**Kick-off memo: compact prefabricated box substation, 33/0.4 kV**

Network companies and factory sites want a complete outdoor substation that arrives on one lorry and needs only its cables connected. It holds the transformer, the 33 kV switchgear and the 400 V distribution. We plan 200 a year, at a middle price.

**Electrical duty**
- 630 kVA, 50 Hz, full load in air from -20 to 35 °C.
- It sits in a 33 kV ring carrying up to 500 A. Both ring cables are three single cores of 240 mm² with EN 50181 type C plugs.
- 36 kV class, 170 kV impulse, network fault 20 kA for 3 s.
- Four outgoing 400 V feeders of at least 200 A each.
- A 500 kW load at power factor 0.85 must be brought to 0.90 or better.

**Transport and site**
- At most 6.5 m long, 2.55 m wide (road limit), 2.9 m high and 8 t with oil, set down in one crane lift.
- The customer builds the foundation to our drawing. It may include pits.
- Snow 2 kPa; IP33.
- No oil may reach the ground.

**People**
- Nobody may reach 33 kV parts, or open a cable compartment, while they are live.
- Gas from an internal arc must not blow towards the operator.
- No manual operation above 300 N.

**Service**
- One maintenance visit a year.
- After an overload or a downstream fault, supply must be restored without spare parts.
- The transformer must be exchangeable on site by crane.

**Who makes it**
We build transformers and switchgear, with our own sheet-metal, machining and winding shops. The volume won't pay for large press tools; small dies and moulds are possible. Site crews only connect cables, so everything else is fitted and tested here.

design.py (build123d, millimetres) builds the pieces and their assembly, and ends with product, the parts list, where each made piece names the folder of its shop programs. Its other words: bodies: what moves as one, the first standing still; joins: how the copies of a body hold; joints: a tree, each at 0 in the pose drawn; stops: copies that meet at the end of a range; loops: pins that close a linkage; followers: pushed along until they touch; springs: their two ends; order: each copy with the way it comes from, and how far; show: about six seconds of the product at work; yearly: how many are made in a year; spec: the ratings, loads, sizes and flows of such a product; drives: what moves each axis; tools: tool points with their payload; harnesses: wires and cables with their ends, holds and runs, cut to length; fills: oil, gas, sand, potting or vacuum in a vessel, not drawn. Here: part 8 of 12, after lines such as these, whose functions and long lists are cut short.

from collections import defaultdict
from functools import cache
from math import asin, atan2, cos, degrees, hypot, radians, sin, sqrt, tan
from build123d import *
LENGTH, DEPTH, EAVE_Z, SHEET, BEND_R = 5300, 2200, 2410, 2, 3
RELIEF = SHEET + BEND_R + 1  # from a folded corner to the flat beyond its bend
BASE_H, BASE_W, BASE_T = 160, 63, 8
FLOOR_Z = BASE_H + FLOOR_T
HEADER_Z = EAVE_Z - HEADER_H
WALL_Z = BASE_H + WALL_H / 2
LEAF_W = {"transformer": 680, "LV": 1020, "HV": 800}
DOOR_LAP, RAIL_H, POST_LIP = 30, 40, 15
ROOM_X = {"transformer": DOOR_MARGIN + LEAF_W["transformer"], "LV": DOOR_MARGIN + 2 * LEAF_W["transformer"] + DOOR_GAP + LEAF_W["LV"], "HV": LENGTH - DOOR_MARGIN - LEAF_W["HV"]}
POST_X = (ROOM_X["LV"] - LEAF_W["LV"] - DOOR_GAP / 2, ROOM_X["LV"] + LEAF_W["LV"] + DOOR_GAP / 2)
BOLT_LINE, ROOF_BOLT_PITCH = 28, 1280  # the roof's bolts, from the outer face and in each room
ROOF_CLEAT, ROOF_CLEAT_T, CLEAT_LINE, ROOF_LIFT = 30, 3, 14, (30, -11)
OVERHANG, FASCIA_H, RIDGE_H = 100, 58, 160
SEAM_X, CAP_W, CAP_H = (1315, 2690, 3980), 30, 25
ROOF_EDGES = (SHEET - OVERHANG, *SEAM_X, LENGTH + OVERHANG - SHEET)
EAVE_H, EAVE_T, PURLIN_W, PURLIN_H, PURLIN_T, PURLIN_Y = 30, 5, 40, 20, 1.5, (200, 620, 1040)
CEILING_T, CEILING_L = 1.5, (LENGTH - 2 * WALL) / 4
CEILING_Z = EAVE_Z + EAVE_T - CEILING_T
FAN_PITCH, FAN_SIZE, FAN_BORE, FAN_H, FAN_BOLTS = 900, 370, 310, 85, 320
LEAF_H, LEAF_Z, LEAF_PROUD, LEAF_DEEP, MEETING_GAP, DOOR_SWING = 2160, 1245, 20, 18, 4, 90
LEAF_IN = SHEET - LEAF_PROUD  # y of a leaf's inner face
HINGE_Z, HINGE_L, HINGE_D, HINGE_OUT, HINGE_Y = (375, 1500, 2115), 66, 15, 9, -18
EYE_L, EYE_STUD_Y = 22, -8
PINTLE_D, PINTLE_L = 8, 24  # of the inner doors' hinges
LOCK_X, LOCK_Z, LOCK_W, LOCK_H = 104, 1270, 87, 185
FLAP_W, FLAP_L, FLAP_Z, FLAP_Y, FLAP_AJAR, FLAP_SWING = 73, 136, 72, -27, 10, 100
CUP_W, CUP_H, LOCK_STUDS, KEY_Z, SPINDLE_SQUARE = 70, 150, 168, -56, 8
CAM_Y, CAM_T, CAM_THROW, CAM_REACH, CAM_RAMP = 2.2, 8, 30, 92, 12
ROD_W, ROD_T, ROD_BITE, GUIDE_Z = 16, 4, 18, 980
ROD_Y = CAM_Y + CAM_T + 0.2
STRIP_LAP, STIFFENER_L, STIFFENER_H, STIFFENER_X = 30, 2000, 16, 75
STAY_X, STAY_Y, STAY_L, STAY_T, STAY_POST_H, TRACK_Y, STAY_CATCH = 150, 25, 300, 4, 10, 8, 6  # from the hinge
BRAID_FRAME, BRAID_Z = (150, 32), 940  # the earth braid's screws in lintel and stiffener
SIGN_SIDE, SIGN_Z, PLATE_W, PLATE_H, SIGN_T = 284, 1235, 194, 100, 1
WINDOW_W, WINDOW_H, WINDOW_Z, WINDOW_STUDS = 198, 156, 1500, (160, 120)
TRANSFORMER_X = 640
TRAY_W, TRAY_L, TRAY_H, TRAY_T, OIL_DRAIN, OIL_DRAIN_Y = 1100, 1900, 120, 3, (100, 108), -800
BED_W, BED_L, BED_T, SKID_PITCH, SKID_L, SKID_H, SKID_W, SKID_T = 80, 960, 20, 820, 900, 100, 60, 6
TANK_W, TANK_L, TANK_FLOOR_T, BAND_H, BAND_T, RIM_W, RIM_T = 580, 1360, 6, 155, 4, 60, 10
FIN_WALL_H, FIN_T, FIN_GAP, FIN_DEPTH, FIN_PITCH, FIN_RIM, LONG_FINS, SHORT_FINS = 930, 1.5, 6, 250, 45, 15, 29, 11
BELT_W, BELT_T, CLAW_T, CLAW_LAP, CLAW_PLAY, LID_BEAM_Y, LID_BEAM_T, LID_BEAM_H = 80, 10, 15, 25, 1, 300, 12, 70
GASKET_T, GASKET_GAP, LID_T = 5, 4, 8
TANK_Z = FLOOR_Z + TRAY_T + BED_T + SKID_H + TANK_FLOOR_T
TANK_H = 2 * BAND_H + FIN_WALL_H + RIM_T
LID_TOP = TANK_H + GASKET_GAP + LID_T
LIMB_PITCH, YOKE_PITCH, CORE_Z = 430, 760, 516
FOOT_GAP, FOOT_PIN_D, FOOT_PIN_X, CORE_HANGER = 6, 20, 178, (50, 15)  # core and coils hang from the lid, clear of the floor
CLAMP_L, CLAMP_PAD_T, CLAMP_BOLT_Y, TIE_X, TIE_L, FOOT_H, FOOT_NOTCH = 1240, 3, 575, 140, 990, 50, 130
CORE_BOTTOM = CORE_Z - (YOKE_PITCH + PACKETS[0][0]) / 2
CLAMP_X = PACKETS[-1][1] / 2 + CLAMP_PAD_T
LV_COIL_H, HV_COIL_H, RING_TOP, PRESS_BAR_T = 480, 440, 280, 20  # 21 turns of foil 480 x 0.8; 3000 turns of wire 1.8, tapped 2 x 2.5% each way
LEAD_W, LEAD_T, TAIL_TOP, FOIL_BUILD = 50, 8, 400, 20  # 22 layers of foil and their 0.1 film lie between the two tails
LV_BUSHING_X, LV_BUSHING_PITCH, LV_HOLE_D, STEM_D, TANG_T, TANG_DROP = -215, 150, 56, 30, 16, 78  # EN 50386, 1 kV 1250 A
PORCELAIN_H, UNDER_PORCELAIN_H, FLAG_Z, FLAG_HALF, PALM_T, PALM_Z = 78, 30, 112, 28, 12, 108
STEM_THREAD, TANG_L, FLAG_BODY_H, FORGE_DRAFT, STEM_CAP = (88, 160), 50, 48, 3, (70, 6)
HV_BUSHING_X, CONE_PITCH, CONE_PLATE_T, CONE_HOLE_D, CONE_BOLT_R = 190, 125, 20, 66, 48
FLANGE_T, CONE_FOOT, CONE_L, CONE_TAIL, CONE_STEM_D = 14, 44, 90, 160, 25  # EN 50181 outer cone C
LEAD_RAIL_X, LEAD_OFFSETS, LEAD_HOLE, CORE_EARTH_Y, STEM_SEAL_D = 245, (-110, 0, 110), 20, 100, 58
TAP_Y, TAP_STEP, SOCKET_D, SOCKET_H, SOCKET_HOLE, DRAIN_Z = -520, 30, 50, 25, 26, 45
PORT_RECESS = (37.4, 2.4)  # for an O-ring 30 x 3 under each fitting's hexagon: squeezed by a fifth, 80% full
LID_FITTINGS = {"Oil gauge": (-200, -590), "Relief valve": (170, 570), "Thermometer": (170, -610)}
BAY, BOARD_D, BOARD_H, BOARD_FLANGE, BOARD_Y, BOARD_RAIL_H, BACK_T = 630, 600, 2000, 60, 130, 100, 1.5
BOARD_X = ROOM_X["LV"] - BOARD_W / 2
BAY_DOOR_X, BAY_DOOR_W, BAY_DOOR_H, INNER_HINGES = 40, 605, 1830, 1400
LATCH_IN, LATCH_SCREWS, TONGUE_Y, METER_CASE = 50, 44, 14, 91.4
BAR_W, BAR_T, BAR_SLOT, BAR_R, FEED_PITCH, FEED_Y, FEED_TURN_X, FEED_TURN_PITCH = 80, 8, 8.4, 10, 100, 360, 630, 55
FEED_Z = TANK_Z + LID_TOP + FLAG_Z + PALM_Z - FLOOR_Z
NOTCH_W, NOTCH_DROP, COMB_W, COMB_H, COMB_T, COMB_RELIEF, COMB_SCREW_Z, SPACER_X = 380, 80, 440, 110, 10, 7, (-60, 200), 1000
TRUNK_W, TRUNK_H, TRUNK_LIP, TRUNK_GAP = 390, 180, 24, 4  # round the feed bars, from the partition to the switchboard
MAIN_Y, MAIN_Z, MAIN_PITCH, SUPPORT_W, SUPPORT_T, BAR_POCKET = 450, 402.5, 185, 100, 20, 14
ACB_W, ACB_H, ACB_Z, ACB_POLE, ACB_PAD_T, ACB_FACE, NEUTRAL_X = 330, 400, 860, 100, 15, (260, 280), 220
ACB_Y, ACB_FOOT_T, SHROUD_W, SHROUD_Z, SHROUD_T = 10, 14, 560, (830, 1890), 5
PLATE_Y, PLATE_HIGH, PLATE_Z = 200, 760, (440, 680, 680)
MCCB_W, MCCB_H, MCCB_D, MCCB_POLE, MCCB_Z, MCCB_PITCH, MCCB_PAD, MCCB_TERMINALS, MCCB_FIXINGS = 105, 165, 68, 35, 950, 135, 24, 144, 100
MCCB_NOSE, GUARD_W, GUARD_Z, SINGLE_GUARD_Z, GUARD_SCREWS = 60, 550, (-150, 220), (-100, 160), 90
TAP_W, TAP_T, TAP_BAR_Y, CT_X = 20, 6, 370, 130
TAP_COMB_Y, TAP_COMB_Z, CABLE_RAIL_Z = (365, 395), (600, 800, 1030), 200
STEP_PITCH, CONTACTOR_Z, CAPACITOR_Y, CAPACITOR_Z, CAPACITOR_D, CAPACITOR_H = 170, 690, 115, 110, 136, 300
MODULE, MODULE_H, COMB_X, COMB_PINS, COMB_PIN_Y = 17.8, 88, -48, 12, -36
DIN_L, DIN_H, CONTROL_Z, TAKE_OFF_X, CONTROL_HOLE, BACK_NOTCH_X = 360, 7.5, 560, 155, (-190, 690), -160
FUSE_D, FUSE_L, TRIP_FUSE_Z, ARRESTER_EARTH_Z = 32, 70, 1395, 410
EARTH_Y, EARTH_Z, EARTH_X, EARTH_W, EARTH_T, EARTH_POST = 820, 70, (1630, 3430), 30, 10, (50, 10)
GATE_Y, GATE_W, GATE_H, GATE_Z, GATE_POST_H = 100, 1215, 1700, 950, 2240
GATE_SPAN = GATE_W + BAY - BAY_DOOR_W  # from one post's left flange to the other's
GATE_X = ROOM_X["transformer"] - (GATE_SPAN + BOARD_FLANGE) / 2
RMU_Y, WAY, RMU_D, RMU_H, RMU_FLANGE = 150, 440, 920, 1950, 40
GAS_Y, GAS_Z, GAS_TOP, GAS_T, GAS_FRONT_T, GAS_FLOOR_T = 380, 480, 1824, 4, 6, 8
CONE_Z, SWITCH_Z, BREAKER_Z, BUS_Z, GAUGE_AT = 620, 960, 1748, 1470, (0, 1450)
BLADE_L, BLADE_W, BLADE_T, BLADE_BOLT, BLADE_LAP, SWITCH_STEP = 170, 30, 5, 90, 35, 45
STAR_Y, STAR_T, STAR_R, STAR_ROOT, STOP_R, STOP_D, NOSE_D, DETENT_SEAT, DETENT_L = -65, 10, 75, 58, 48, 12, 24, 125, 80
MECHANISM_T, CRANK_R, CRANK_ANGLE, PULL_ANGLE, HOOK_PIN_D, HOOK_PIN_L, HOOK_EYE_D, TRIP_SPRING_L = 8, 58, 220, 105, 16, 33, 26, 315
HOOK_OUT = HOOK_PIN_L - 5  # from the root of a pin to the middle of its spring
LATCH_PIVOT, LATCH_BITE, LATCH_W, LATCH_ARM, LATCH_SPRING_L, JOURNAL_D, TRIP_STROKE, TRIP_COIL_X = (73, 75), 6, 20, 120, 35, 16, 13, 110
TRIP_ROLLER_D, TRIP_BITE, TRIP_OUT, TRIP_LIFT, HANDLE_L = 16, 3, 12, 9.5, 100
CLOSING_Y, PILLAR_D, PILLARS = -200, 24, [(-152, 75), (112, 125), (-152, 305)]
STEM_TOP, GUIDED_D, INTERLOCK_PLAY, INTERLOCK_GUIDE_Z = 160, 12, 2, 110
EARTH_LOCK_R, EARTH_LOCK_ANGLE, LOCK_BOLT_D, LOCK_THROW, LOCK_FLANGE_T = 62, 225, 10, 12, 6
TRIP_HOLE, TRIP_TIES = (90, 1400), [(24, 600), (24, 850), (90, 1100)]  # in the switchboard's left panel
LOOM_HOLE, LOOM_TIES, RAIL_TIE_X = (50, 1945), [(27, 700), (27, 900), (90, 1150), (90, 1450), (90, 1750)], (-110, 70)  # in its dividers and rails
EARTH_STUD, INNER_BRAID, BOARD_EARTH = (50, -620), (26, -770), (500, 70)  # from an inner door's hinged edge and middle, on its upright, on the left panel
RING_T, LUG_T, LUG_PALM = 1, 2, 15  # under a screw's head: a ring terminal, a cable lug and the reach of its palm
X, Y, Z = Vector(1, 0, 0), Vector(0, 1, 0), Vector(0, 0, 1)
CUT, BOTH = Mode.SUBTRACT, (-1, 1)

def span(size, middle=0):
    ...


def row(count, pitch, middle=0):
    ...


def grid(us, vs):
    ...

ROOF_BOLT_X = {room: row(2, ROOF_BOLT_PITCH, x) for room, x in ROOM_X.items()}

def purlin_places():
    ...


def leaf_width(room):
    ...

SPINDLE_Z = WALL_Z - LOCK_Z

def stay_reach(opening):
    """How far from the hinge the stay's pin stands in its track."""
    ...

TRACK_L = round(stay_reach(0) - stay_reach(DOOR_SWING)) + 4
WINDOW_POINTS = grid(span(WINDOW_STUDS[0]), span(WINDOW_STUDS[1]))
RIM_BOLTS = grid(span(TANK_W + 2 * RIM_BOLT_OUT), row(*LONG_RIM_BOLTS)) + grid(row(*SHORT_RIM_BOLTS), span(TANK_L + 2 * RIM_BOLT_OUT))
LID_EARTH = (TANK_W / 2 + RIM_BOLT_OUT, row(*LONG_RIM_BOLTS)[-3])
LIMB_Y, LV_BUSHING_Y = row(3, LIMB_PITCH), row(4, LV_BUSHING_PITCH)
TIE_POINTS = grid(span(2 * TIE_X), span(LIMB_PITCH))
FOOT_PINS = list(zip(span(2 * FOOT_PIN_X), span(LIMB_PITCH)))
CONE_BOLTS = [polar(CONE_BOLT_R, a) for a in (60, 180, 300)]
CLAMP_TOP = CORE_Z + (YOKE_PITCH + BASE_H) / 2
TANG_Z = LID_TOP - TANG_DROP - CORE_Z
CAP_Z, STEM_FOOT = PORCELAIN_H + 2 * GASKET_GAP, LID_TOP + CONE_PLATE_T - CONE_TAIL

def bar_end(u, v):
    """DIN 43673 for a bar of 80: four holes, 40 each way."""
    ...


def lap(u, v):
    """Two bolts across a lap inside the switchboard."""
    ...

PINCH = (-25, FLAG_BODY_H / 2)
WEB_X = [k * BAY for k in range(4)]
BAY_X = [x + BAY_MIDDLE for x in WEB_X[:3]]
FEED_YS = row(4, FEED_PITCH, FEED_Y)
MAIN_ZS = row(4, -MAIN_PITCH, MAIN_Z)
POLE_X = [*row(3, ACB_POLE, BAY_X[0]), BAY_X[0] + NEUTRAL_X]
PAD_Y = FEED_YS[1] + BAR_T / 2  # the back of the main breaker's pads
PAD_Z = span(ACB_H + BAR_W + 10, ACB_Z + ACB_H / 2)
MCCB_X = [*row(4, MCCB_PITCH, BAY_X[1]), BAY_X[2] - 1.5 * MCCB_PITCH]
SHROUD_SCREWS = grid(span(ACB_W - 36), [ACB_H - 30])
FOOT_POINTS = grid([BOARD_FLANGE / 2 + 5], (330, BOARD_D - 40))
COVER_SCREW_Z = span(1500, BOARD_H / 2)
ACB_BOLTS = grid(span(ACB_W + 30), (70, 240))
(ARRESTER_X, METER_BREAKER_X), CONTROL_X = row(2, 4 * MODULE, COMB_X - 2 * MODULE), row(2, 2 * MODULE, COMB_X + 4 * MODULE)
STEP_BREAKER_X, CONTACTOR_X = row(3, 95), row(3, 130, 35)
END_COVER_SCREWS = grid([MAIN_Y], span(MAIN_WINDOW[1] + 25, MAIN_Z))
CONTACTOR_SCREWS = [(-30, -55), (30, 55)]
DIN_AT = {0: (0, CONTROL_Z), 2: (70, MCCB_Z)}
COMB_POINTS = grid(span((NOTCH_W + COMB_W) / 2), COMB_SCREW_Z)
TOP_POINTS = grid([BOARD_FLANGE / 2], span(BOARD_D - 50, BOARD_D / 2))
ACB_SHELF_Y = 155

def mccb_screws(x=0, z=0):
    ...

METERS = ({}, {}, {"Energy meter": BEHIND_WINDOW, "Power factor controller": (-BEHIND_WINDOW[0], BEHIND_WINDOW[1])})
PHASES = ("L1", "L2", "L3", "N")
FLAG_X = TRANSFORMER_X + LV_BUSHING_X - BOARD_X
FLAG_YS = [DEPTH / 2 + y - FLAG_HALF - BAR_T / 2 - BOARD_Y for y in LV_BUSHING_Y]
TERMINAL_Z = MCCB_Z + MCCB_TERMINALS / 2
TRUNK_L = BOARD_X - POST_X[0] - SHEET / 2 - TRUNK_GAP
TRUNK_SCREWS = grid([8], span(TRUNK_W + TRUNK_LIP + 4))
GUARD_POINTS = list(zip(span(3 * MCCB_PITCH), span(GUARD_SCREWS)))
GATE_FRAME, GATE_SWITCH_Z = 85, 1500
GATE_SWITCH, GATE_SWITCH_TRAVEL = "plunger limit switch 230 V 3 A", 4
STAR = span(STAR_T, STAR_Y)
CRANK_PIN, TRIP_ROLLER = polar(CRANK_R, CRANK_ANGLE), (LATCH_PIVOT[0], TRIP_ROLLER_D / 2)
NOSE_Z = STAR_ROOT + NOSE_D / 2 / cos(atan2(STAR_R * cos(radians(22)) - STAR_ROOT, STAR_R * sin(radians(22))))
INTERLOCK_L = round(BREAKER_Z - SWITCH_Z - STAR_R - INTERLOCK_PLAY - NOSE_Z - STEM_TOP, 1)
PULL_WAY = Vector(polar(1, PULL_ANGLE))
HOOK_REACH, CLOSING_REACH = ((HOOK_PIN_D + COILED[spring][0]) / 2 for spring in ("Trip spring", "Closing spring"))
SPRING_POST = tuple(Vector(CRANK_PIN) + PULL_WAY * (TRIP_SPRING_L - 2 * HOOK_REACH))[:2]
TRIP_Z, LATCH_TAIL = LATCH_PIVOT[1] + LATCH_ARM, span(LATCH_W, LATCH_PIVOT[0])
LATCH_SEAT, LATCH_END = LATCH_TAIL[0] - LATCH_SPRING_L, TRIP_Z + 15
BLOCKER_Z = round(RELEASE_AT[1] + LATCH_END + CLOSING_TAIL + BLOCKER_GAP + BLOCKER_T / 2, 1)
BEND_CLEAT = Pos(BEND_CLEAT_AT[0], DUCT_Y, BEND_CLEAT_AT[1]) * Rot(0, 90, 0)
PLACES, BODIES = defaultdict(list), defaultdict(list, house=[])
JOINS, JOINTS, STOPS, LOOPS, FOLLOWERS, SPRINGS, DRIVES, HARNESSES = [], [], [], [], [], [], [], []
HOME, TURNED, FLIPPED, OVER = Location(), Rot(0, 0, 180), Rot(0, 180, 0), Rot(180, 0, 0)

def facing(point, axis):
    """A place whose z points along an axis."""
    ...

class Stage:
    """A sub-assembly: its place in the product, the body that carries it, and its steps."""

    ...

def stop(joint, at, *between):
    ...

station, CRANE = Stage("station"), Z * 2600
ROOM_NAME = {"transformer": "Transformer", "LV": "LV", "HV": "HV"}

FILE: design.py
def fit_roof():
    roof = Stage("roof", Pos(0, DEPTH / 2, EAVE_Z))
    eaves = [roof.put("Front eave angle", Pos(0, -DEPTH / 2, 0))]
    ends = roof.put_all("Gable angle", [HOME, Pos(LENGTH, 0, 0) * TURNED], Z * 50, weld=eaves)
    eaves.append(roof.put("Rear eave angle", Pos(0, DEPTH / 2, 0), Z * 50, weld=ends))
    places = [Pos(20, 0, 0), Pos(SEAM_X[0], 0, 0), *[Pos(x, 0, 0) * TURNED for x in (*SEAM_X[1:], LENGTH - 20)]]
    trusses = roof.put_all("Roof truss", places, Z * 50, weld=eaves)
    bays = row(4, CEILING_L, LENGTH / 2)
    for k, x in enumerate(bays):
        roof.put("Ceiling" if k else "Fan ceiling", Pos(x, 0, CEILING_Z - EAVE_Z), -Z * 30, weld=trusses[k:k + 2])
    purlins = roof.put_all("Purlin", purlin_places(), Z * 100, weld=trusses)
    sheets = []
    for count, x in zip(("First", "Second", "Third", "Fourth"), ROOF_EDGES):  # each butt is welded tight from eave to eave
        sheets.append(roof.put(f"{count} roof sheet", Pos(x, 0, 0), Z * 200, weld=purlins + sheets[-1:]))
    roof.put("Gable", Pos(-OVERHANG, 0, 0), -X * 120, weld=sheets[0])
    roof.put("Gable", Pos(LENGTH + OVERHANG, 0, 0) * TURNED, X * 120, weld=sheets[-1])
    for k, x in enumerate(SEAM_X):
        roof.put("Seam cap", Pos(x, 0, RIDGE_H), Z * 150, weld=sheets[k:k + 2])
    for k, y in enumerate(span(FAN_PITCH), 1):
        seat, name = roof.within(Pos(bays[0], y, EAVE_T - SHEET)), f"fan {k}"
        unit = [seat.copy("Fan case"), seat.copy("Fan rotor", body=name)]
        seat.step(unit, [-Z * 30])
        seat.tapping_screws(9.5, [(*p, -2) for p in grid(span(FAN_BOLTS), span(FAN_BOLTS))], -Z)
        seat.joint(name, "hinge", "house", (0, 0, -FAN_H / 2), Z)
        DRIVES.append({"joint": name, "by": unit, "rated": 0.3, "peak": 0.5, "speed": 8400, "brake": False})
    station.take(roof, Z * 300)
    bolts = sum(ROOF_BOLT_X.values(), [])
    station.bolts(8, 16, [(x, y, EAVE_Z - t) for x in bolts for y, t in ((BOLT_LINE, SHEET), (DEPTH + CLEAT_LINE, ROOF_CLEAT_T))], -Z)


DOORWAYS = [("transformer", "front"), ("LV", "front"), ("HV", "front"), ("LV", "rear")]


def doorway(room, side):
    return station.within(Pos(ROOM_X[room], 0, 0) if side == "front" else Pos(ROOM_X[room], DEPTH, 0) * TURNED)


def sill(room, side, lintel=False):
    return f"{ROOM_NAME[room]} door rail-{(1 if side == 'front' else 3) + lintel}"


def weld_stay_posts():
    for room, side in DOORWAYS:
        places = [Pos(hand * (LEAF_W[room] + HINGE_OUT - STAY_X), STAY_Y, BASE_H + RAIL_H) for hand in BOTH]
        doorway(room, side).put_all("Stay post", places, Z * 20, weld=sill(room, side))


def fit_hinges(frame, door, edge, hand):
    """On a door whose hinged edge is at x = edge."""
    for z in HINGE_Z:
        place = Pos(edge + hand * HINGE_OUT, 0, z) * (FLIPPED if hand > 0 else HOME)
        door.step([frame.copy("Hinge body", place), door.copy("Hinge eye", place)], [X * hand * 30])
    door.nuts(5, [(edge - hand * SHEET, EYE_STUD_Y, z) for z in HINGE_Z], X * -hand, travel=7)


def swings(frame, door, x, z, hand, swing, **more):
    frame.joint(door.body, "hinge", "house", (x, HINGE_Y, z), Z * hand, (0, swing), **more)
    return JOINTS[-1]


def fit_lock(door, name, keyed):
    flap, handle, ajar = f"{name} flap", f"{name} handle", FLAP_AJAR if keyed else 0
    lock = door.within(Pos(LOCK_X, 0, LOCK_Z))
    unit = [lock.copy("Lock flap", Pos(0, FLAP_Y, FLAP_Z) * Rot(-ajar, 0, 0), flap), lock.copy("Lock handle", Pos(0, 0, SPINDLE_Z), handle), lock.copy("Lock case")]
    lock.joint(flap, "hinge", door.body, (0, FLAP_Y, FLAP_Z), -X, (0, FLAP_SWING - ajar), holds_by="hand")
    lock.joint(handle, "hinge", door.body, (0, 0, SPINDLE_Z), Y, (0, 90))
    if keyed:
        unit.append(lock.copy("Keys", Pos(0, -LEAF_PROUD, KEY_Z), "keys"))
        lock.joint("keys", "slide", door.body, (0, -LEAF_PROUD, KEY_Z), -Y, (0, 20), comes_out=True, after={flap: 60})
    stop(flap, 0, unit[0], unit[-1])
    lock.step(unit, [-Y * 50])
    lock.nuts(5, [(0, LEAF_IN, z) for z in span(LOCK_STUDS)], Y)


def fit_lock_rods(frame, name, door):
    """Cam and rods go on when the leaf hangs; a rod leans a little to pass the cam."""
    handle, lean = f"{name} handle", 1.5
    spindle = frame.within(Pos(LOCK_X, 0, WALL_Z), handle)
    spindle.put("Lock cam", Pos(0, CAM_Y, 0), Y * 55, CRANE)
    spindle.screws(5, 10, [(0, CAM_Y + CAM_T, 0)], Y, Y * 45, CRANE)
    for which, turn, up in (("upper", HOME, 1), ("lower", FLIPPED, -1)):
        half, bolt, guide = spindle.within(turn), f"{name} {which} rod", (0, ROD_Y + ROD_T / 2, GUIDE_Z)
        draw = Vector(-sin(radians(lean)), 0, -cos(radians(lean))) * 120
        half.step([half.copy("Lock rod", Pos(0, ROD_Y, CAM_THROW), bolt)], [draw, Y * 50, CRANE * up], turn={"at": half.point(*guide), "axis": half.way(Y), "angle": lean})
        half.fasten("Shoulder screw", [(0, CAM_Y + CAM_T, CAM_THROW)], Y, 52, CRANE * up)
        half.joint(bolt, "hinge", handle, (0, ROD_Y, CAM_THROW), Y)
        LOOPS.append({"between": [bolt, door], "type": "slot", "at": half.point(*guide), "axis": half.way(Y), "along": half.way(Z)})


def hang_doors(room, side):
    frame, name, w = doorway(room, side), f"{room} {side}", leaf_width(room)
    metered = (room, side) == ("LV", "front")
    for hand, which in ((-1, "left"), (1, "right")):
        body, edge = f"{name} {which} door", hand * LEAF_W[room]
        door, middle, axis = Stage(body, frame.at, body), edge - hand * w / 2, edge + hand * HINGE_OUT
        skin = door.put("LV window door" if metered and hand > 0 else f"{ROOM_NAME[room]} {which} door", Pos(middle, 0, LEAF_Z))
        # Spot welded before coating
        stiffener = door.put("Stiffener", Pos(edge - hand * STIFFENER_X, LEAF_IN, LEAF_Z), Y * 30, weld=skin)
        door.put("Louvre mesh", Pos(middle, LEAF_IN, LEAF_Z), Y * 30, weld=skin)
        arm_z = BASE_H + RAIL_H + STAY_POST_H
        track = door.put("Stay track", Pos(axis - hand * (stay_reach(DOOR_SWING) + 0.15 + TRACK_L / 2), 0, arm_z + STAY_T), Y * 30, weld=skin)
        after = {f"{name} handle": 90}
        if hand < 0:
            door.put("Meeting strip", Pos(0, 0, WALL_Z), Y * 40, weld=skin)
            after[f"{name} right door"] = DOOR_SWING
        else:
            door.put_all("Rod guide", [Pos(LOCK_X, 0, WALL_Z) * turn * Pos(0, 0, GUIDE_Z) for turn in (HOME, FLIPPED)], Y * 40, weld=skin)
            fit_lock(door, name, metered)
            if metered:
                door.put("Meter window", Pos(middle, -LEAF_PROUD, WINDOW_Z), -Y * 60)
                door.nuts(5, [(middle + x, LEAF_IN, WINDOW_Z + z) for x, z in WINDOW_POINTS], Y)
        door.put("Warning sign" if hand < 0 else "Room plate", Pos(middle, -LEAF_PROUD, SIGN_Z), -Y * 50, glue=skin)
        # The stay: its pin runs in the track, and a wave washer brakes it
        stay, pivot, pin = frame.within(body=f"{name} {which} stay"), axis - hand * STAY_X, axis - hand * stay_reach(0)
        stay.put("Stay arm", Pos(pivot, STAY_Y, arm_z) * Rot(0, 0, degrees(atan2(TRACK_Y - STAY_Y, pin - pivot))), -Y * 100)
        frame.fasten("Shoulder screw", [(pivot, STAY_Y, arm_z)], Z, 15, -Y * 100)
        frame.screws(5, 10, [(edge - hand * BRAID_FRAME[0], BRAID_FRAME[1], HEADER_Z - RAIL_H - RING_T)], -Z, -Y * 100)
        door.screws(5, 10, [(edge - hand * STIFFENER_X, LEAF_IN + STIFFENER_H + RING_T, LEAF_Z + BRAID_Z)], Y)
        fit_hinges(frame, door, edge, hand)
        door.put(ROOM_NAME[room] + (" seal loop" if hand > 0 else " door seal"), Pos(middle, 0, LEAF_Z) * (FLIPPED if hand > 0 else HOME), Y * 50, glue=skin)
        frame.take(door, -Y * 150)
        frame.nuts(6, [(axis, SHEET, z) for z in HINGE_Z], Y)
        swing = swings(frame, door, axis, HINGE_Z[0], hand, DOOR_SWING, after=after)
        washer = stay.put("Wave washer", Pos(pin, TRACK_Y, arm_z + 2 * STAY_T), Y * 60, CRANE)
        slider = stay.fasten("Shoulder screw", [(pin, TRACK_Y, arm_z + STAY_T)], Z, 15, Y * 60, CRANE)[0]
        earth_braid(frame, body, sill(room, side, lintel=True), stiffener, edge, hand, slider)
        stay.joint(stay.body, "hinge", "house", (pivot, STAY_Y, arm_z), Z)
        LOOPS.append({"between": [body, stay.body], "type": "slot", "at": frame.point(pin, TRACK_Y, arm_z + 1.5 * STAY_T), "axis": [0, 0, 1], "along": frame.way(X)})
        swing["holds_by"] = [washer, track]
        stop(body, DOOR_SWING, slider, track)
    fit_lock_rods(frame, name, body)


def weld_tray():
    room = station.within(Pos(TRANSFORMER_X, DEPTH / 2, FLOOR_Z))
    tray = room.put("Oil tray", HOME, Z * 200, weld="Transformer floor-1")
    room.put_all("Oil tray end", [Pos(0, y, 0) for y in span(TRAY_L + TRAY_T)], Z * 200, weld=tray)
    room.put("Oil drain", Pos(0, OIL_DRAIN_Y, 0), Z * 300, weld=tray)
    rails = room.put_all("Transformer rail", [Pos(0, y, TRAY_T) for y in span(SKID_PITCH)], Z * 200, weld=tray)
    room.put("Skid claw", Pos(0, SKID_PITCH / 2, TRAY_T), Z * 200, weld=[tray, rails[1]])


def fit_cones(plate, screened=False):
    """Three cone bushings on their plate."""
    for y in row(3, CONE_PITCH):
        cone = Stage(f"cone bushing {len(PLACES['Cone stem']) + 1}", plate.at * Pos(0, y, CONE_PLATE_T))
        inserts = [cone.copy(piece) for piece in ["Cone stem"] + ["Bushing screen"] * screened]
        cone.step(inserts, [])
        cone.step([cone.copy("Screened bushing" if screened else "Cone bushing", overmould=inserts)], [], in_place="poured")
        cone.put("Bushing seal", Pos(0, 0, 1.2), -Z * 200)
        plate.take(cone, Z * 220)
    plate.fasten("Bushing bolt", [(x, y + middle, CONE_PLATE_T + FLANGE_T) for x, y in CONE_BOLTS for middle in row(3, CONE_PITCH)], Z, 27)


def plug_tees(plate, *then):
    return plate.put_all("Tee connector", [Pos(0, y, CONE_PLATE_T) for y in row(3, CONE_PITCH)], Z * 100, *then)


def fit_port(socket, piece, travel):
    socket.put("Port seal", Pos(0, 0, SOCKET_H - PORT_RECESS[1] / 2), Z * 10)
    socket.put(piece, Pos(0, 0, SOCKET_H), Z * travel)


def weld_tank(tank):
    floor = tank.put("Tank floor")
    tank.put_all("Skid", [turn * Pos(0, SKID_PITCH / 2, -TANK_FLOOR_T - SKID_H) for turn in (HOME, TURNED)], -Z * 30, weld=floor)
    tank.put_all("Foot pin", [Pos(x, y, 0) for x, y in FOOT_PINS], Z * 30, weld=floor)

    def bands(z, pieces, below, belt_z):
        first = tank.put(pieces[0], Pos(0, 0, z), Z * 50, weld=below[0])
        second = tank.put(pieces[1], TURNED * Pos(0, 0, z), Z * 50, weld=[first, *below[1]])
        belt = tank.put("Tank belt", Pos(0, 0, belt_z), Z * 200, weld=first)
        tank.put("Tank belt", TURNED * Pos(0, 0, belt_z), Z * 200, weld=[second, belt])
        return first, second, second, first

    def sides(z, piece, below):
        tier = []
        for k, (size, turn, out) in enumerate((("Short", 0, TANK_L), ("Short", 180, TANK_L), ("Long", 90, TANK_W), ("Long", -90, TANK_W))):
            tier.append(tank.put(f"{size} {piece}", Rot(0, 0, turn) * Pos(0, out / 2, z), Z * 50, weld=[below[k], *(tier[:2] if size == "Long" else [])]))
        return tier[::3], tier[1:3]

    fins = sides(BAND_H, "fin wall", bands(0, ("Tank band", "Drain tank band"), [[floor]] * 2, BAND_H - 2 * BELT_T))
    rim = sides(TANK_H - RIM_T, "rim bar", bands(BAND_H + FIN_WALL_H, ["Tank band"] * 2, fins, BAND_H + FIN_WALL_H + BELT_T))
    tank.put("Gasket stop", Pos(0, 0, TANK_H), Z * 30, weld=sum(rim, []))
    drain = tank.within(facing((0, -TANK_L / 2 - BAND_T, DRAIN_Z), -Y))
    drain.put("Tank socket", HOME, Z * 30, weld="Drain tank band-1")
    tank.put("Earth lug", Pos(TANK_W / 2 + BAND_T, EARTH_Y - DEPTH / 2, BAND_H / 2) * TURNED, X * 30, weld="Tank band-1")
    fit_port(drain, "Drain valve", 30)


def build_lid(at):
    lid = Stage("tank lid", at * Pos(0, 0, LID_TOP))
    plate = lid.put("Tank lid")
    lid.put_all("Core hanger", [Pos(x, y, CLAMP_TOP - LID_TOP) * (HOME if y > 0 else TURNED) for x, y in TIE_POINTS], -Z * 30, weld=plate)
    lid.put_all("Lid beam", [Pos(0, y, 0) for y in span(2 * LID_BEAM_Y)], Z * 30, weld=plate)
    lid.put_all("Tank socket", [Pos(x, y, 0) for x, y in LID_FITTINGS.values()], Z * 30, weld=plate)
    cones = lid.within(Pos(HV_BUSHING_X, 0, 0))
    cones.put("Bushing plate", HOME, Z * 30, weld=plate)
    fit_cones(cones)
    seats = [Pos(LV_BUSHING_X, y, 0) for y in LV_BUSHING_Y]
    for piece, z, way in (("Lower porcelain", -LID_T, -Z), ("LV stem", 0, -Z), ("Bushing gasket", (GASKET_GAP - GASKET_T) / 2, Z), ("Upper porcelain", GASKET_GAP, Z),
                          ("Stem seal", CAP_Z - (GASKET_GAP + GASKET_T) / 2, Z), ("Stem cap", CAP_Z, Z), ("Stem nut", CAP_Z + STEM_CAP[1], Z), ("Terminal flag", FLAG_Z, Z)):
        lid.put_all(piece, [seat * Pos(0, 0, z) for seat in seats], way * 220)
    lid.bolts(10, 50, [(LV_BUSHING_X + PINCH[0], y + FLAG_HALF, FLAG_Z + PINCH[1]) for y in LV_BUSHING_Y], Y)
    tap = lid.within(Pos(0, TAP_Y, 0))
    unit = [tap.copy("Tap switch"), tap.copy("Tap knob", body="tap switch")]
    tap.step(unit[:1], [-Z * 320])
    tap.put("Tap dial", HOME, Z * 40)
    tap.step(unit[1:], [Z * 100])
    tap.joint("tap switch", "hinge", "house", (0, 0, 0), Z, span(4 * TAP_STEP), holds_by=unit)
    for piece, (x, y) in LID_FITTINGS.items():
        fit_port(lid.within(Pos(x, y, 0)), piece, 200)
    return lid


def build_active_part(at):
    active = Stage("core and coils", at)
    core = active.within(Pos(0, 0, CORE_Z))

    def clamp(z, yoke):
        for turn in (HOME, TURNED):
            side = core.within(turn * Pos(CLAMP_X, 0, z))
            side.put("Clamp pad", HOME, Z * 200 * (1 if z > 0 else -1), glue=yoke)
            side.put("Yoke clamp", HOME, Z * 200 * (1 if z > 0 else -1))
        core.through(16, 240, [(CLAMP_X + BASE_T, y, z) for y in span(2 * CLAMP_BOLT_Y)], X, 2 * (CLAMP_X + BASE_T))

    def press_bars(side):
        for piece, turn in (("Lead rail" if side > 0 else "Press bar", HOME), ("Press bar", TURNED)):
            core.put(piece, turn * Pos(CLAMP_X, 0, side * (RING_TOP + PRESS_BAR_T / 2)), Z * 900)

    lower = core.put("Yoke", Pos(0, 0, -YOKE_PITCH / 2))  # the step-lap joints are varnished
    limbs = [core.put("Middle limb", HOME, Z * 200, glue=lower), *core.put_all("Outer limb", [turn * Pos(0, LIMB_PITCH, 0) for turn in (TURNED, HOME)], Z * 200, glue=lower)]
    clamp(-YOKE_PITCH / 2, lower)
    active.put_all("Foot pad", [Pos(0, y, CORE_BOTTOM) for y in span(LIMB_PITCH)], -Z * 60, glue=lower)
    active.put_all("Core foot", [Pos(0, y, FOOT_GAP) for y in span(LIMB_PITCH)], -Z * 60)
    press_bars(-1)
    for k, y in enumerate(LIMB_Y, 1):
        coil = Stage(f"coil {k}", core.at * Pos(0, y, 0))
        ring = coil.put("Coil end ring", OVER)
        layers = [coil.put("Coil former", HOME, Z * 520, glue=ring)]
        tail = coil.put("Star tail", HOME, -X * 150)
        layers.append(coil.copy("LV winding", glue=ring, weld=tail))
        coil.step(layers[-1:], [], in_place="wound")
        coil.put("Phase tail", HOME, -X * 150, weld=layers[-1])
        for piece in ("LV duct ladder", "Coil barrier", "HV duct ladder", "HV winding"):
            layers.append(coil.copy(piece, glue=ring))
            if "ladder" in piece:
                coil.step(layers[-1:], [Z * 520])
            else:
                coil.step(layers[-1:], [], in_place="wound")
        coil.put("Coil end ring", HOME, Z * 50, glue=layers)
        core.take(coil, Z * 800)
    upper = core.put("Yoke", OVER * Pos(0, 0, -YOKE_PITCH / 2), Z * 250, glue=limbs)
    press_bars(1)
    clamp(YOKE_PITCH / 2, upper)
    for x in span(2 * TIE_X):
        active.nuts(16, [(x, y, FOOT_GAP + FOOT_H + BASE_T) for y in span(LIMB_PITCH)], Z, X * x)
    active.put_all("Tie rod", [Pos(x, y, FOOT_GAP + TIE_L + 14) for x, y in TIE_POINTS], Z * (TIE_L + 10))
    active.screws(6, 10, [(-TIE_X, -CORE_EARTH_Y, CLAMP_TOP + RING_T)], Z)
    active.take(build_lid(at), Z * 300)
    active.nuts(16, [(x, y, CLAMP_TOP + CORE_HANGER[1]) for x, y in TIE_POINTS], Z)
    for k in (1, 2, 3):  # brazed by torch
        core.put(f"L{k} lead", Pos(LV_BUSHING_X - TANG_T / 2, 0, 0), Y * 60, -X * 100, solder=f"Phase tail-{k}")
    core.put("Star bar", Pos(LV_BUSHING_X + TANG_T / 2, 0, 0), Y * 1300, solder=[f"Star tail-{k}" for k in (1, 2, 3)])
    core.through(12, 40, [(LV_BUSHING_X - TANG_T / 2 - LEAD_T * (k < 3), y, TANG_Z) for k, y in enumerate(LV_BUSHING_Y)], -X, TANG_T + LEAD_T)
    bolts = active.bolts(12, 25, [(HV_BUSHING_X, y, STEM_FOOT - LUG_T) for y in row(3, CONE_PITCH)], -Z)
    wire_windings(active, bolts[-1])
    return active


TRANSFORMER_AT = Pos(TRANSFORMER_X, DEPTH / 2, TANK_Z)


def fit_transformer():
    tank = Stage("transformer", TRANSFORMER_AT)
    weld_tank(tank)
    tank.put("Lid gasket", Pos(0, 0, TANK_H + (GASKET_GAP - GASKET_T) / 2), Z * 30)
    tank.take(build_active_part(tank.at), Z * (TANK_H + 50))
    tank.bolts(10, 25, [(*at, LID_TOP + RING_T * (at == LID_EARTH)) for at in RIM_BOLTS], Z)
    plug_tees(tank.within(Pos(HV_BUSHING_X, 0, LID_TOP)))
    station.take(tank, -Y * (CLAW_LAP + 5), CRANE)
    station.within(tank.at).bolts(16, 25, [(x, -SKID_PITCH / 2, SKID_T - SKID_H - TANK_FLOOR_T) for x in span(SKID_PITCH)], Z, -Y * 330, CRANE)


BOARD_AT = Pos(BOARD_X, BOARD_Y, FLOOR_Z)


def bolt_bars(stage, points, axis, grip):
    stage.bolts(12, 40, points, axis)
    stage.fasten("Bar nut", [Vector(p) - axis * grip for p in points], -axis, 28)


def joint_points(x, y, z, pattern=lap):
    return [(u, y, v) for u, v in pattern(x, z)]


PINTLE_X = BAY_DOOR_X - HINGE_OUT
PINTLES = [Pos(PINTLE_X, 0, z) for z in span(INNER_HINGES)]


def hang_inner_door(frame, name, piece, w, outer, fill, lock="Latch", **first):
    """frame has its origin on the left upright's web, level with the door's middle."""
    door, latch, (swing, meets) = Stage(name, frame.at, name), f"{name} latch", INNER_DOORS[name]
    skin = door.put(piece, Pos(BAY_DOOR_X + w / 2, 0, 0))
    door.put_all("Hinge socket", PINTLES, -X * 30, weld=skin)
    fill(door.within(Pos(BAY_DOOR_X + w / 2, 0, 0)), skin)
    if name in BONDED_DOORS:
        inner_braid(frame, door, skin, *BONDED_DOORS[name])
    after = {f"{outer} handle": 90, f"{outer} right door": DOOR_SWING, f"{outer} left door": DOOR_SWING, **first.get("after", {}), latch: 90}
    frame.take(door, Z * (PINTLE_L + 4), -Y * 600, turn={"at": frame.point(PINTLE_X, HINGE_Y, 0), "axis": frame.way(-Z), "angle": 30})
    swings(frame, door, PINTLE_X, -INNER_HINGES / 2, -1, swing, after=after, holds_by="hand", lifts_off=True)
    stop(name, swing, skin, meets)
    seat = frame.within(Pos(BAY_DOOR_X + w - LATCH_IN, 0, 0), name)
    seat.step([seat.copy(f"{lock} body"), seat.copy(f"{lock} tongue", body=latch)], [Y * 70, -X * 40], turn={"at": seat.point(0, 0, 0), "axis": seat.way(Y), "angle": 90})
    seat.screws(5, 10, [(0, -LEAF_PROUD, z) for z in span(LATCH_SCREWS)], -Y)
    seat.joint(latch, "hinge", name, (0, 0, 0), Y, (0, 90), **first)


def fit_rail(board, bay, devices):
    rail = board.within(Pos(BAY_X[bay] + DIN_AT[bay][0], PLATE_Y, DIN_AT[bay][1]))
    hat = rail.put("DIN rail", HOME, -Y * 250)
    rail.screws(4, 8, [(x, -1, 0) for x in span(DIN_L - 35)], -Y)
    return [rail.put(piece, Pos(x, -DIN_H, 0), -Y * 250, snap=hat) for piece, xs in devices.items() for x in xs]


# How far each inner door swings, and what it then rests on
INNER_DOORS = {"gate": (93.3, "Meeting strip-1"), "incomer door": (97.5, "LV left door-1"), "feeder door": (168, "Incomer door-1"), "capacitor door": (168, "Feeder door-1")}
# Those that guard high voltage or carry meters have an earth braid: its upright, and the x of the face that takes the screw
BONDED_DOORS = {"gate": ("Gate post-1", BOARD_FLANGE), "capacitor door": ("Board divider-2", SHEET)}

def fit_switchboard():
    board = Stage("switchboard", BOARD_AT)
    panels = [board.put("Board left panel")]
    for k, (piece, plate) in enumerate(zip(("Board divider", "Board divider", "Board right panel"), ("Control plate", "Feeder plate", "Capacitor plate"))):
        x, left = BAY_X[k], panels[-1]
        heights = span(BOARD_H - BOARD_RAIL_H - 10, BOARD_H / 2)
        board.within(Pos(WEB_X[k], 0, BOARD_H / 2)).put_all("Hinge pintle", PINTLES, -Y * 30, weld=left)
        members = board.put_all("Board rail", [Pos(x, SHEET, z) for z in heights], X * 80, weld=left)
        members.append(board.put(plate, Pos(x, PLATE_Y, 0), X * 80, weld=left))
        shelf, y, z = (("Breaker shelf", ACB_SHELF_Y, ACB_Z), ("Cable rail", PLATE_Y - 50, CABLE_RAIL_Z), ("Capacitor shelf", CAPACITOR_Y, CAPACITOR_Z))[k]
        members.append(board.put(shelf, Pos(x, y, z), X * 80, weld=left))
        panels.append(board.put(piece, Pos(WEB_X[k + 1], 0, 0), X * 80, weld=members))
    back = MAIN_Y + BAR_T / 2
    board.bolts(10, 20, [(-LUG_T, *BOARD_EARTH)], -X)
    board.lock_nuts(10, [(SHEET, *BOARD_EARTH)], X)
    board.put_all("Bar support", [Pos(x + SHEET, 0, 0) for x in WEB_X[1:3]], X * 100, Y * 300)
    board.tapping_screws(32, [(x + SHEET + SUPPORT_T, *p) for x in WEB_X[1:3] for p in END_COVER_SCREWS], X, X * 100, Y * 300)
    board.put_all("Tap comb", [Pos(0, 0, z) for z in TAP_COMB_Z], X * 1400)
    for phase, z in zip(PHASES, MAIN_ZS):
        board.put(f"{phase} main bar", Pos(0, MAIN_Y, z), X * 2000)
    board.put("Busbar end cover", Pos(WEB_X[3] + SHEET, 0, 0), X * 80)
    board.tapping_screws(32, [(WEB_X[3] + SHEET + SUPPORT_T, *p) for p in END_COVER_SCREWS], X)
    board.put("Main breaker", Pos(BAY_X[0], 0, ACB_Z), Z * 120, -Y * 400)
    board.bolts(10, 16, [(BAY_X[0] + x, y, ACB_Z - SHEET) for x, y in ACB_BOLTS], -Z)
    for phase, x, z in zip(PHASES[:3], POLE_X, MAIN_ZS):
        board.put(f"{phase} riser", Pos(x, 0, 0), Z * 1900)
    board.bolts(12, 25, [p for x in POLE_X[:3] for p in joint_points(x, PAD_Y + BAR_T, PAD_Z[0])], Y)
    bolt_bars(board, [p for x, z in zip(POLE_X[:3], MAIN_ZS) for p in joint_points(x, back, z)], Y, 2 * BAR_T)
    for k, x in enumerate(MCCB_X, 1):
        seat, name, pivot = board.within(Pos(x, PLATE_Y, MCCB_Z)), f"feeder {k}", (0, 12 - MCCB_D, 0)
        unit = [seat.copy("Feeder breaker"), seat.copy("Feeder toggle", Pos(*pivot) * Rot(-20, 0, 0), name)]
        seat.step(unit, [-Y * 250])
        seat.joint(name, "hinge", "house", pivot, X, (0, 40), holds_by=unit)
    board.screws(4, 40, [(u, PLATE_Y - MCCB_D / 2, v) for x in MCCB_X for u, v in mccb_screws(x, MCCB_Z)], -Y)
    for phase, pole, z in zip(PHASES, row(3, MCCB_POLE), MAIN_ZS):
        board.put_all(f"{phase} tap bar", [Pos(x + pole, 0, 0) for x in MCCB_X], -Y * 85, Z * 1800)
        board.bolts(8, 20, [(x + pole, PLATE_Y - MCCB_PAD - TAP_T, TERMINAL_Z) for x in MCCB_X], -Y)
        board.bolts(8, 16, [(x + pole, back - BAR_T - TAP_T, z) for x in MCCB_X], -Y)
    board.bolts(8, 16, [(x, PLATE_Y - MCCB_PAD - LUG_T, TERMINAL_Z - MCCB_TERMINALS) for x in row(3, MCCB_POLE, MCCB_X[-1])], -Y)
    guard = board.within(Pos(BAY_X[1], PLATE_Y - MCCB_D, MCCB_Z))
    guard.put("Feeder guard", HOME, -Y * 250)
    guard.screws(4, 8, [(x, -SHEET, z) for x, z in GUARD_POINTS], -Y)
    guard = board.within(Pos(MCCB_X[-1], PLATE_Y - MCCB_D, MCCB_Z))
    guard.put("Single guard", HOME, -Y * 250)
    guard.screws(4, 8, [(0, -SHEET, z) for z in span(GUARD_SCREWS)], -Y)
    steps = row(3, STEP_PITCH, BAY_X[2])
    board.put_all("Capacitor", [Pos(x, CAPACITOR_Y, CAPACITOR_Z) for x in steps], Z * 20, -Y * 250)
    board.nuts(12, [(x, CAPACITOR_Y, CAPACITOR_Z - SHEET) for x in steps], -Z)
    board.put_all("Contactor", [Pos(BAY_X[2] + x, PLATE_Y, CONTACTOR_Z) for x in CONTACTOR_X], -Y * 250)
    board.tapping_screws(16, [(BAY_X[2] + x + u, PLATE_Y - 6, CONTACTOR_Z + v) for x in CONTACTOR_X for u, v in CONTACTOR_SCREWS], -Y)
    board.put("Cable grommet", facing((BAY_X[0] + CONTROL_HOLE[0], PLATE_Y + SHEET, CONTROL_HOLE[1]), -Y), -Y * 250, snap="Control plate-1")
    board.fasten("Control fuse", [(TAKE_OFF_X, back - BAR_T, z) for z in MAIN_ZS[:3]], -Y, 12, -X * 60, Y * 400)
    board.bolts(8, 12, [(TAKE_OFF_X, back - BAR_T - RING_T, MAIN_ZS[3])], -Y)
    board.bolts(10, 20, [(BAY_X[0] + ARRESTER_X, PLATE_Y - RING_T, ARRESTER_EARTH_Z)], -Y)
    board.lock_nuts(10, [(BAY_X[0] + ARRESTER_X, PLATE_Y + SHEET, ARRESTER_EARTH_Z)], Y)
    board.through(12, 25, [(MCCB_X[-1], back + LUG_T, MAIN_ZS[3])], Y, LUG_T + BAR_T)
    devices = fit_rail(board, 0, {"Surge arrester": [ARRESTER_X], "Meter breaker": [METER_BREAKER_X], "Control breaker": CONTROL_X})
    board.put("Breaker comb", Pos(BAY_X[0] + COMB_X, PLATE_Y - DIN_H + COMB_PIN_Y, CONTROL_Z + MODULE_H / 2), Z * 20, -Y * 250, clamp=devices)
    for panel, x, hole in zip(panels, WEB_X, (TRIP_HOLE, LOOM_HOLE, LOOM_HOLE)):
        board.put("Cable grommet", facing((x, *hole), X), X * 90, CRANE, snap=panel)
    fit_rail(board, 2, {"Step breaker": STEP_BREAKER_X})
    board.put("Incomer shroud", Pos(BAY_X[0], 0, ACB_Z), -Y * 100)
    board.screws(6, 16, [(BAY_X[0] + x, ACB_Y - SHROUD_T, ACB_Z + z) for x, z in SHROUD_SCREWS], -Y)
    for k, piece in enumerate(("Incomer door", "Feeder door", "Capacitor door")):
        def fit_meters(door, skin):
            for unit, (x, z) in METERS[k].items():
                case = door.put(unit, Pos(x, -LEAF_PROUD, z), -Y * 100)
                door.put("Meter frame", Pos(x, LEAF_IN, z), Y * 100, snap=case)
        hang_inner_door(board.within(Pos(WEB_X[k], 0, BOARD_H / 2)), piece.lower(), piece, BAY_DOOR_W, "LV front", fit_meters)
    station.take(board, Z * 100, X * 12, CRANE)
    station.within(BOARD_AT).bolts(8, 12, [(web + x, y, SHEET) for web in WEB_X for x, y in FOOT_POINTS], Z, X * 36, CRANE)


TRUNK_AT = BOARD_AT * Pos(-TRUNK_GAP - TRUNK_L / 2, FEED_Y, FEED_Z)


def weld_partition_fittings():
    station.put("Bar trunk", TRUNK_AT, X * 100, CRANE, weld="Transformer partition-1")
    station.put("Cleat bracket", BEND_CLEAT, -X * 50, CRANE, weld="Transformer partition-1")


def fit_feed_bars():
    board = station.within(BOARD_AT)
    combs = [(board.within(Pos(face + out.X * COMB_T / 2, FEED_Y, FEED_Z)), out) for face, out in ((POST_X[0] - SHEET / 2 - BOARD_X, -X), (SHEET, X))]
    for wall, out in combs:
        wall.put("Lower comb", HOME, out * 70, Z * 900)
    bars = [board.put(f"{phase} feed bar", Pos(0, 0, FEED_Z), Z * 900) for phase in PHASES]
    bolt_bars(board, [p for y in FLAG_YS for p in joint_points(FLAG_X, y - BAR_T / 2, FEED_Z, bar_end)], -Y, BAR_T + PALM_T)
    for (wall, out), piece in zip(combs, ("Partition comb", "Board comb")):
        wall.put(piece, HOME, out * 70, Z * 900)
        wall.tapping_screws(16, [(out.X * COMB_T / 2, y, z) for y, z in COMB_POINTS], out, out * 60, CRANE)
    spacer = board.within(Pos(SPACER_X - BOARD_X, FEED_Y, FEED_Z))
    spacer.put("Bar spacer", OVER, -Z * 20, -Y * 900)
    spacer.put("Bar spacer", HOME, Z * 900)
    for piece, way, travel in (("Spacer bolt", Z, 122), ("Spacer nut", -Z, 20)):
        spacer.fasten(piece, [Y * y + way * (BAR_W / 2 + 12) for y in span(2 * FEED_PITCH)], way, travel)
    for bar, y, x in zip(bars[:3], FEED_YS, POLE_X):
        board.put("Current transformer", Pos(CT_X, y, FEED_Z), X * (x - 50), Z * 900, clamp=bar)
    for piece, x, turn in zip(("Stepped dropper", "Straight dropper", "Stepped dropper"), POLE_X, (HOME, HOME, TURNED)):
        board.put(piece, Pos(x, PAD_Y + BAR_T / 2, 0) * turn, X * (POLE_X[3] - x), Z * 1200)
    board.put("Neutral dropper", Pos(POLE_X[3], 0, 0), Z * 2400)
    board.bolts(12, 25, [p for x in POLE_X[:3] for p in joint_points(x, PAD_Y + BAR_T, PAD_Z[1])], Y)
    bolt_bars(board, [p for k, (x, y) in enumerate(zip(POLE_X, FEED_YS)) for p in joint_points(x, y - BAR_T / 2 - BAR_T * (k == 3), FEED_Z)], -Y, 2 * BAR_T)
    bolt_bars(board, joint_points(POLE_X[3], MAIN_Y + 1.5 * BAR_T, MAIN_ZS[3]), Y, 2 * BAR_T)
    board.fasten("Trip fuse", [(POLE_X[1], PAD_Y, TRIP_FUSE_Z)], -Y, 160, Z * 900)
    board.bolts(8, 12, [(POLE_X[3], FEED_YS[3] - 1.5 * BAR_T - RING_T, TRIP_FUSE_Z)], -Y)


def close_switchboard():
    board = station.within(BOARD_AT)
    trunk = station.within(TRUNK_AT)
    trunk.put("Bar trunk", FLIPPED, Z * 900)
    trunk.tapping_screws(9.5, [(*at, SHEET) for at in TRUNK_SCREWS], Z)
    board.put_all("Board back", [Pos(x, BOARD_D, 0) for x in BAY_X], Y * 20, CRANE)
    board.tapping_screws(9.5, [(x, BOARD_D + BACK_T, z) for middle in BAY_X for x, z in grid(span(BAY - 28, middle), COVER_SCREW_Z)], Y)
    board.put("Board top", Pos(0, 0, BOARD_H), Z * 500)
    board.tapping_screws(9.5, [(web + x, y, BOARD_H + SHEET) for web in WEB_X[::3] for x, y in TOP_POINTS], Z)


GATE_AT = Pos(GATE_X, GATE_Y, FLOOR_Z)


def weld_gate_posts():
    posts = station.within(GATE_AT).put_all("Gate post", [HOME, Pos(GATE_SPAN, 0, 0)], CRANE, weld="Transformer floor-1")
    station.within(GATE_AT * Pos(0, 0, GATE_Z)).put_all("Hinge pintle", PINTLES, -Y * 200, weld=posts[0])
    station.put("Gate transom", GATE_AT * Pos(0, RELIEF, 0), CRANE, weld=posts)
    station.put("Gate post", GATE_AT * Pos(GATE_SPAN + BOARD_FLANGE, 0, 0), CRANE, weld=[posts[1], "Transformer floor-1"])  # shuts the slot beside the partition


def hang_gate():
    def weld_mesh(gate, skin):
        gate.put("Gate mesh", Pos(0, LEAF_IN, 0), Y * 40, weld=skin)

    frame = station.within(GATE_AT)
    tip = (GATE_SPAN - 13, 0, GATE_SWITCH_Z)
    unit = [frame.copy("Gate switch plunger", Pos(*tip), "gate switch"), frame.copy("Gate switch", Pos(GATE_SPAN, 0, GATE_SWITCH_Z))]
    frame.step(unit, [-Y * 250])
    frame.joint("gate switch", "slide", "house", tip, -Y, (0, GATE_SWITCH_TRAVEL))
    FOLLOWERS.append({"joint": "gate switch", "between": [unit[0], "Gate-1"], "toward": 1})
    stop("gate switch", GATE_SWITCH_TRAVEL, *unit)
    frame.tapping_screws(32, [(GATE_SPAN - 26, 24, z) for z in span(40, GATE_SWITCH_Z)], -X)
    hang_inner_door(frame.within(Pos(0, 0, GATE_Z)), "gate", "Gate", GATE_W, "transformer front", weld_mesh, "Gate lock", after={**EARTHED, "earth lock": LOCK_THROW})


RMU_AT = Pos(ROOM_X["HV"], RMU_Y, FLOOR_Z)
DRIVE_NAMES = ("transformer switch", "ring switch 1", "ring switch 2", "breaker")


def cone_plate(rmu, x):
    return rmu.within(Plane((x, GAS_Y, CONE_Z), x_dir=-Z, z_dir=-Y).location)


TRIPPED = {"trip plunger": TRIP_STROKE}
FIRST = {"breaker": {"after": TRIPPED}, "transformer switch": {"after": {**TRIPPED, "breaker": 2 * SWITCH_STEP}}}
EARTHED = {**FIRST["transformer switch"]["after"], "transformer switch": 2 * SWITCH_STEP}


def fit_detent(seat, name):
    """The transformer's switch is worked off load, with the breaker open, and so by hand alone."""
    detent = f"{name} detent"
    spring = seat.put("Detent spring", Pos(0, STAR_Y, DETENT_SEAT), -Y * 60)
    plunger = seat.put("Detent plunger", Pos(0, STAR_Y, NOSE_Z), -Z * 140, -Y * 60, body=detent)
    seat.joint(detent, "slide", "house", (0, STAR_Y, DETENT_SEAT), Z, (0, STAR_R - STAR_ROOT))
    FOLLOWERS.append({"joint": detent, "between": [plunger, "Switch cam-1"], "toward": -1})
    SPRINGS.append({"copy": spring, "from": [detent, seat.point(0, STAR_Y, DETENT_SEAT)], "to": ["house", seat.point(0, STAR_Y, DETENT_SEAT + DETENT_L)]})
    blocker = seat.within(Pos(0, STAR_Y, BREAKER_Z - SWITCH_Z - BLOCKER_Z) * FLIPPED, detent)
    blocker.put("Latch blocker", HOME, -Y * 100)
    seat.put("Interlock rod", Pos(0, STAR_Y, NOSE_Z + STEM_TOP), Z * (INTERLOCK_L + 20), body=detent)
    blocker.screws(6, 10, [(-GUIDED_D / 2 - 10, 0, 0)], -X)
    return plunger


def fit_latch(seat, kind, lift):
    name = f"{kind.lower()} latch"
    lever = Stage(name, seat.at, name)
    shaft = lever.put(f"{kind} shaft", Pos(LATCH_PIVOT[0], 0, LATCH_PIVOT[1]))
    latch = lever.put(f"{kind} latch", HOME, Y * 70, weld=shaft)
    seat.take(lever, -Y * 400)
    spring = seat.put("Latch spring", facing((LATCH_SEAT, STAR_Y, TRIP_Z), X), -Y * 60)
    seat.joint(name, "hinge", "house", (LATCH_PIVOT[0], STAR_Y / 2, LATCH_PIVOT[1]), -Y, (0, lift))
    SPRINGS.append({"copy": spring, "from": ["house", seat.point(LATCH_SEAT, STAR_Y, TRIP_Z)], "to": [name, seat.point(LATCH_TAIL[0], STAR_Y, TRIP_Z)]})
    return latch


TRIP_AT = Pos(0, -TRIP_OUT, 0)  # the latch lies in front of the cam, level with its roller


def weld_trip_plate(seat, front):
    plate, pivot = seat.put("Mechanism plate", HOME, -Y * 100, weld=front), Pos(LATCH_PIVOT[0], 0, LATCH_PIVOT[1])
    for piece, place in (("Interlock guide", HOME), ("Trip bracket", TRIP_AT), ("Trip boss", TRIP_AT * pivot), ("Spring post", Pos(SPRING_POST[0], 0, SPRING_POST[1]))):
        seat.put(piece, place, -Y * 30, weld=plate)
    seat.put_all("Mechanism pillar", [Pos(x, 0, z) for x, z in PILLARS], -Y * 30, weld=plate)


def fit_trip(seat):
    """The latch that holds the breaker closed; the coil or the handle lifts it."""
    seat.screws(6, 10, [(LATCH_SEAT, STAR_Y, TRIP_Z)], X)
    coil = seat.within(facing((TRIP_COIL_X + GAS_T, STAR_Y, TRIP_Z), -X))
    unit = [coil.copy("Trip coil"), coil.copy("Trip plunger", body="trip plunger")]
    coil.step(unit, [-Z * 40])
    coil.nuts(16, [(0, 0, GAS_T)], Z)
    coil.joint("trip plunger", "slide", "house", (0, 0, 0), Z, (0, TRIP_STROKE))
    DRIVES.append({"joint": "trip plunger", "by": unit, "rated": 40, "peak": 40, "speed": 600, "brake": False})
    for end in (0, TRIP_STROKE):
        stop("trip plunger", end, *unit[::-1])
    latch = fit_latch(seat, "Trip", TRIP_LIFT)
    FOLLOWERS.append({"joint": "trip latch", "between": [latch, unit[1], "Trip roller-1"], "toward": -1})


def hook_trip_spring(seat):
    start, end = [Vector(at.X, STAR[0] - HOOK_OUT, at.Y) for at in (Vector(CRANK_PIN) + PULL_WAY * (along - HOOK_REACH) for along in (0, TRIP_SPRING_L))]
    spring = seat.put("Trip spring", Pos(start) * Rot(0, 90 - PULL_ANGLE, 0), -Y * 60)
    SPRINGS.append({"copy": spring, "from": ["breaker", seat.point(*start)], "to": ["house", seat.point(*end)]})
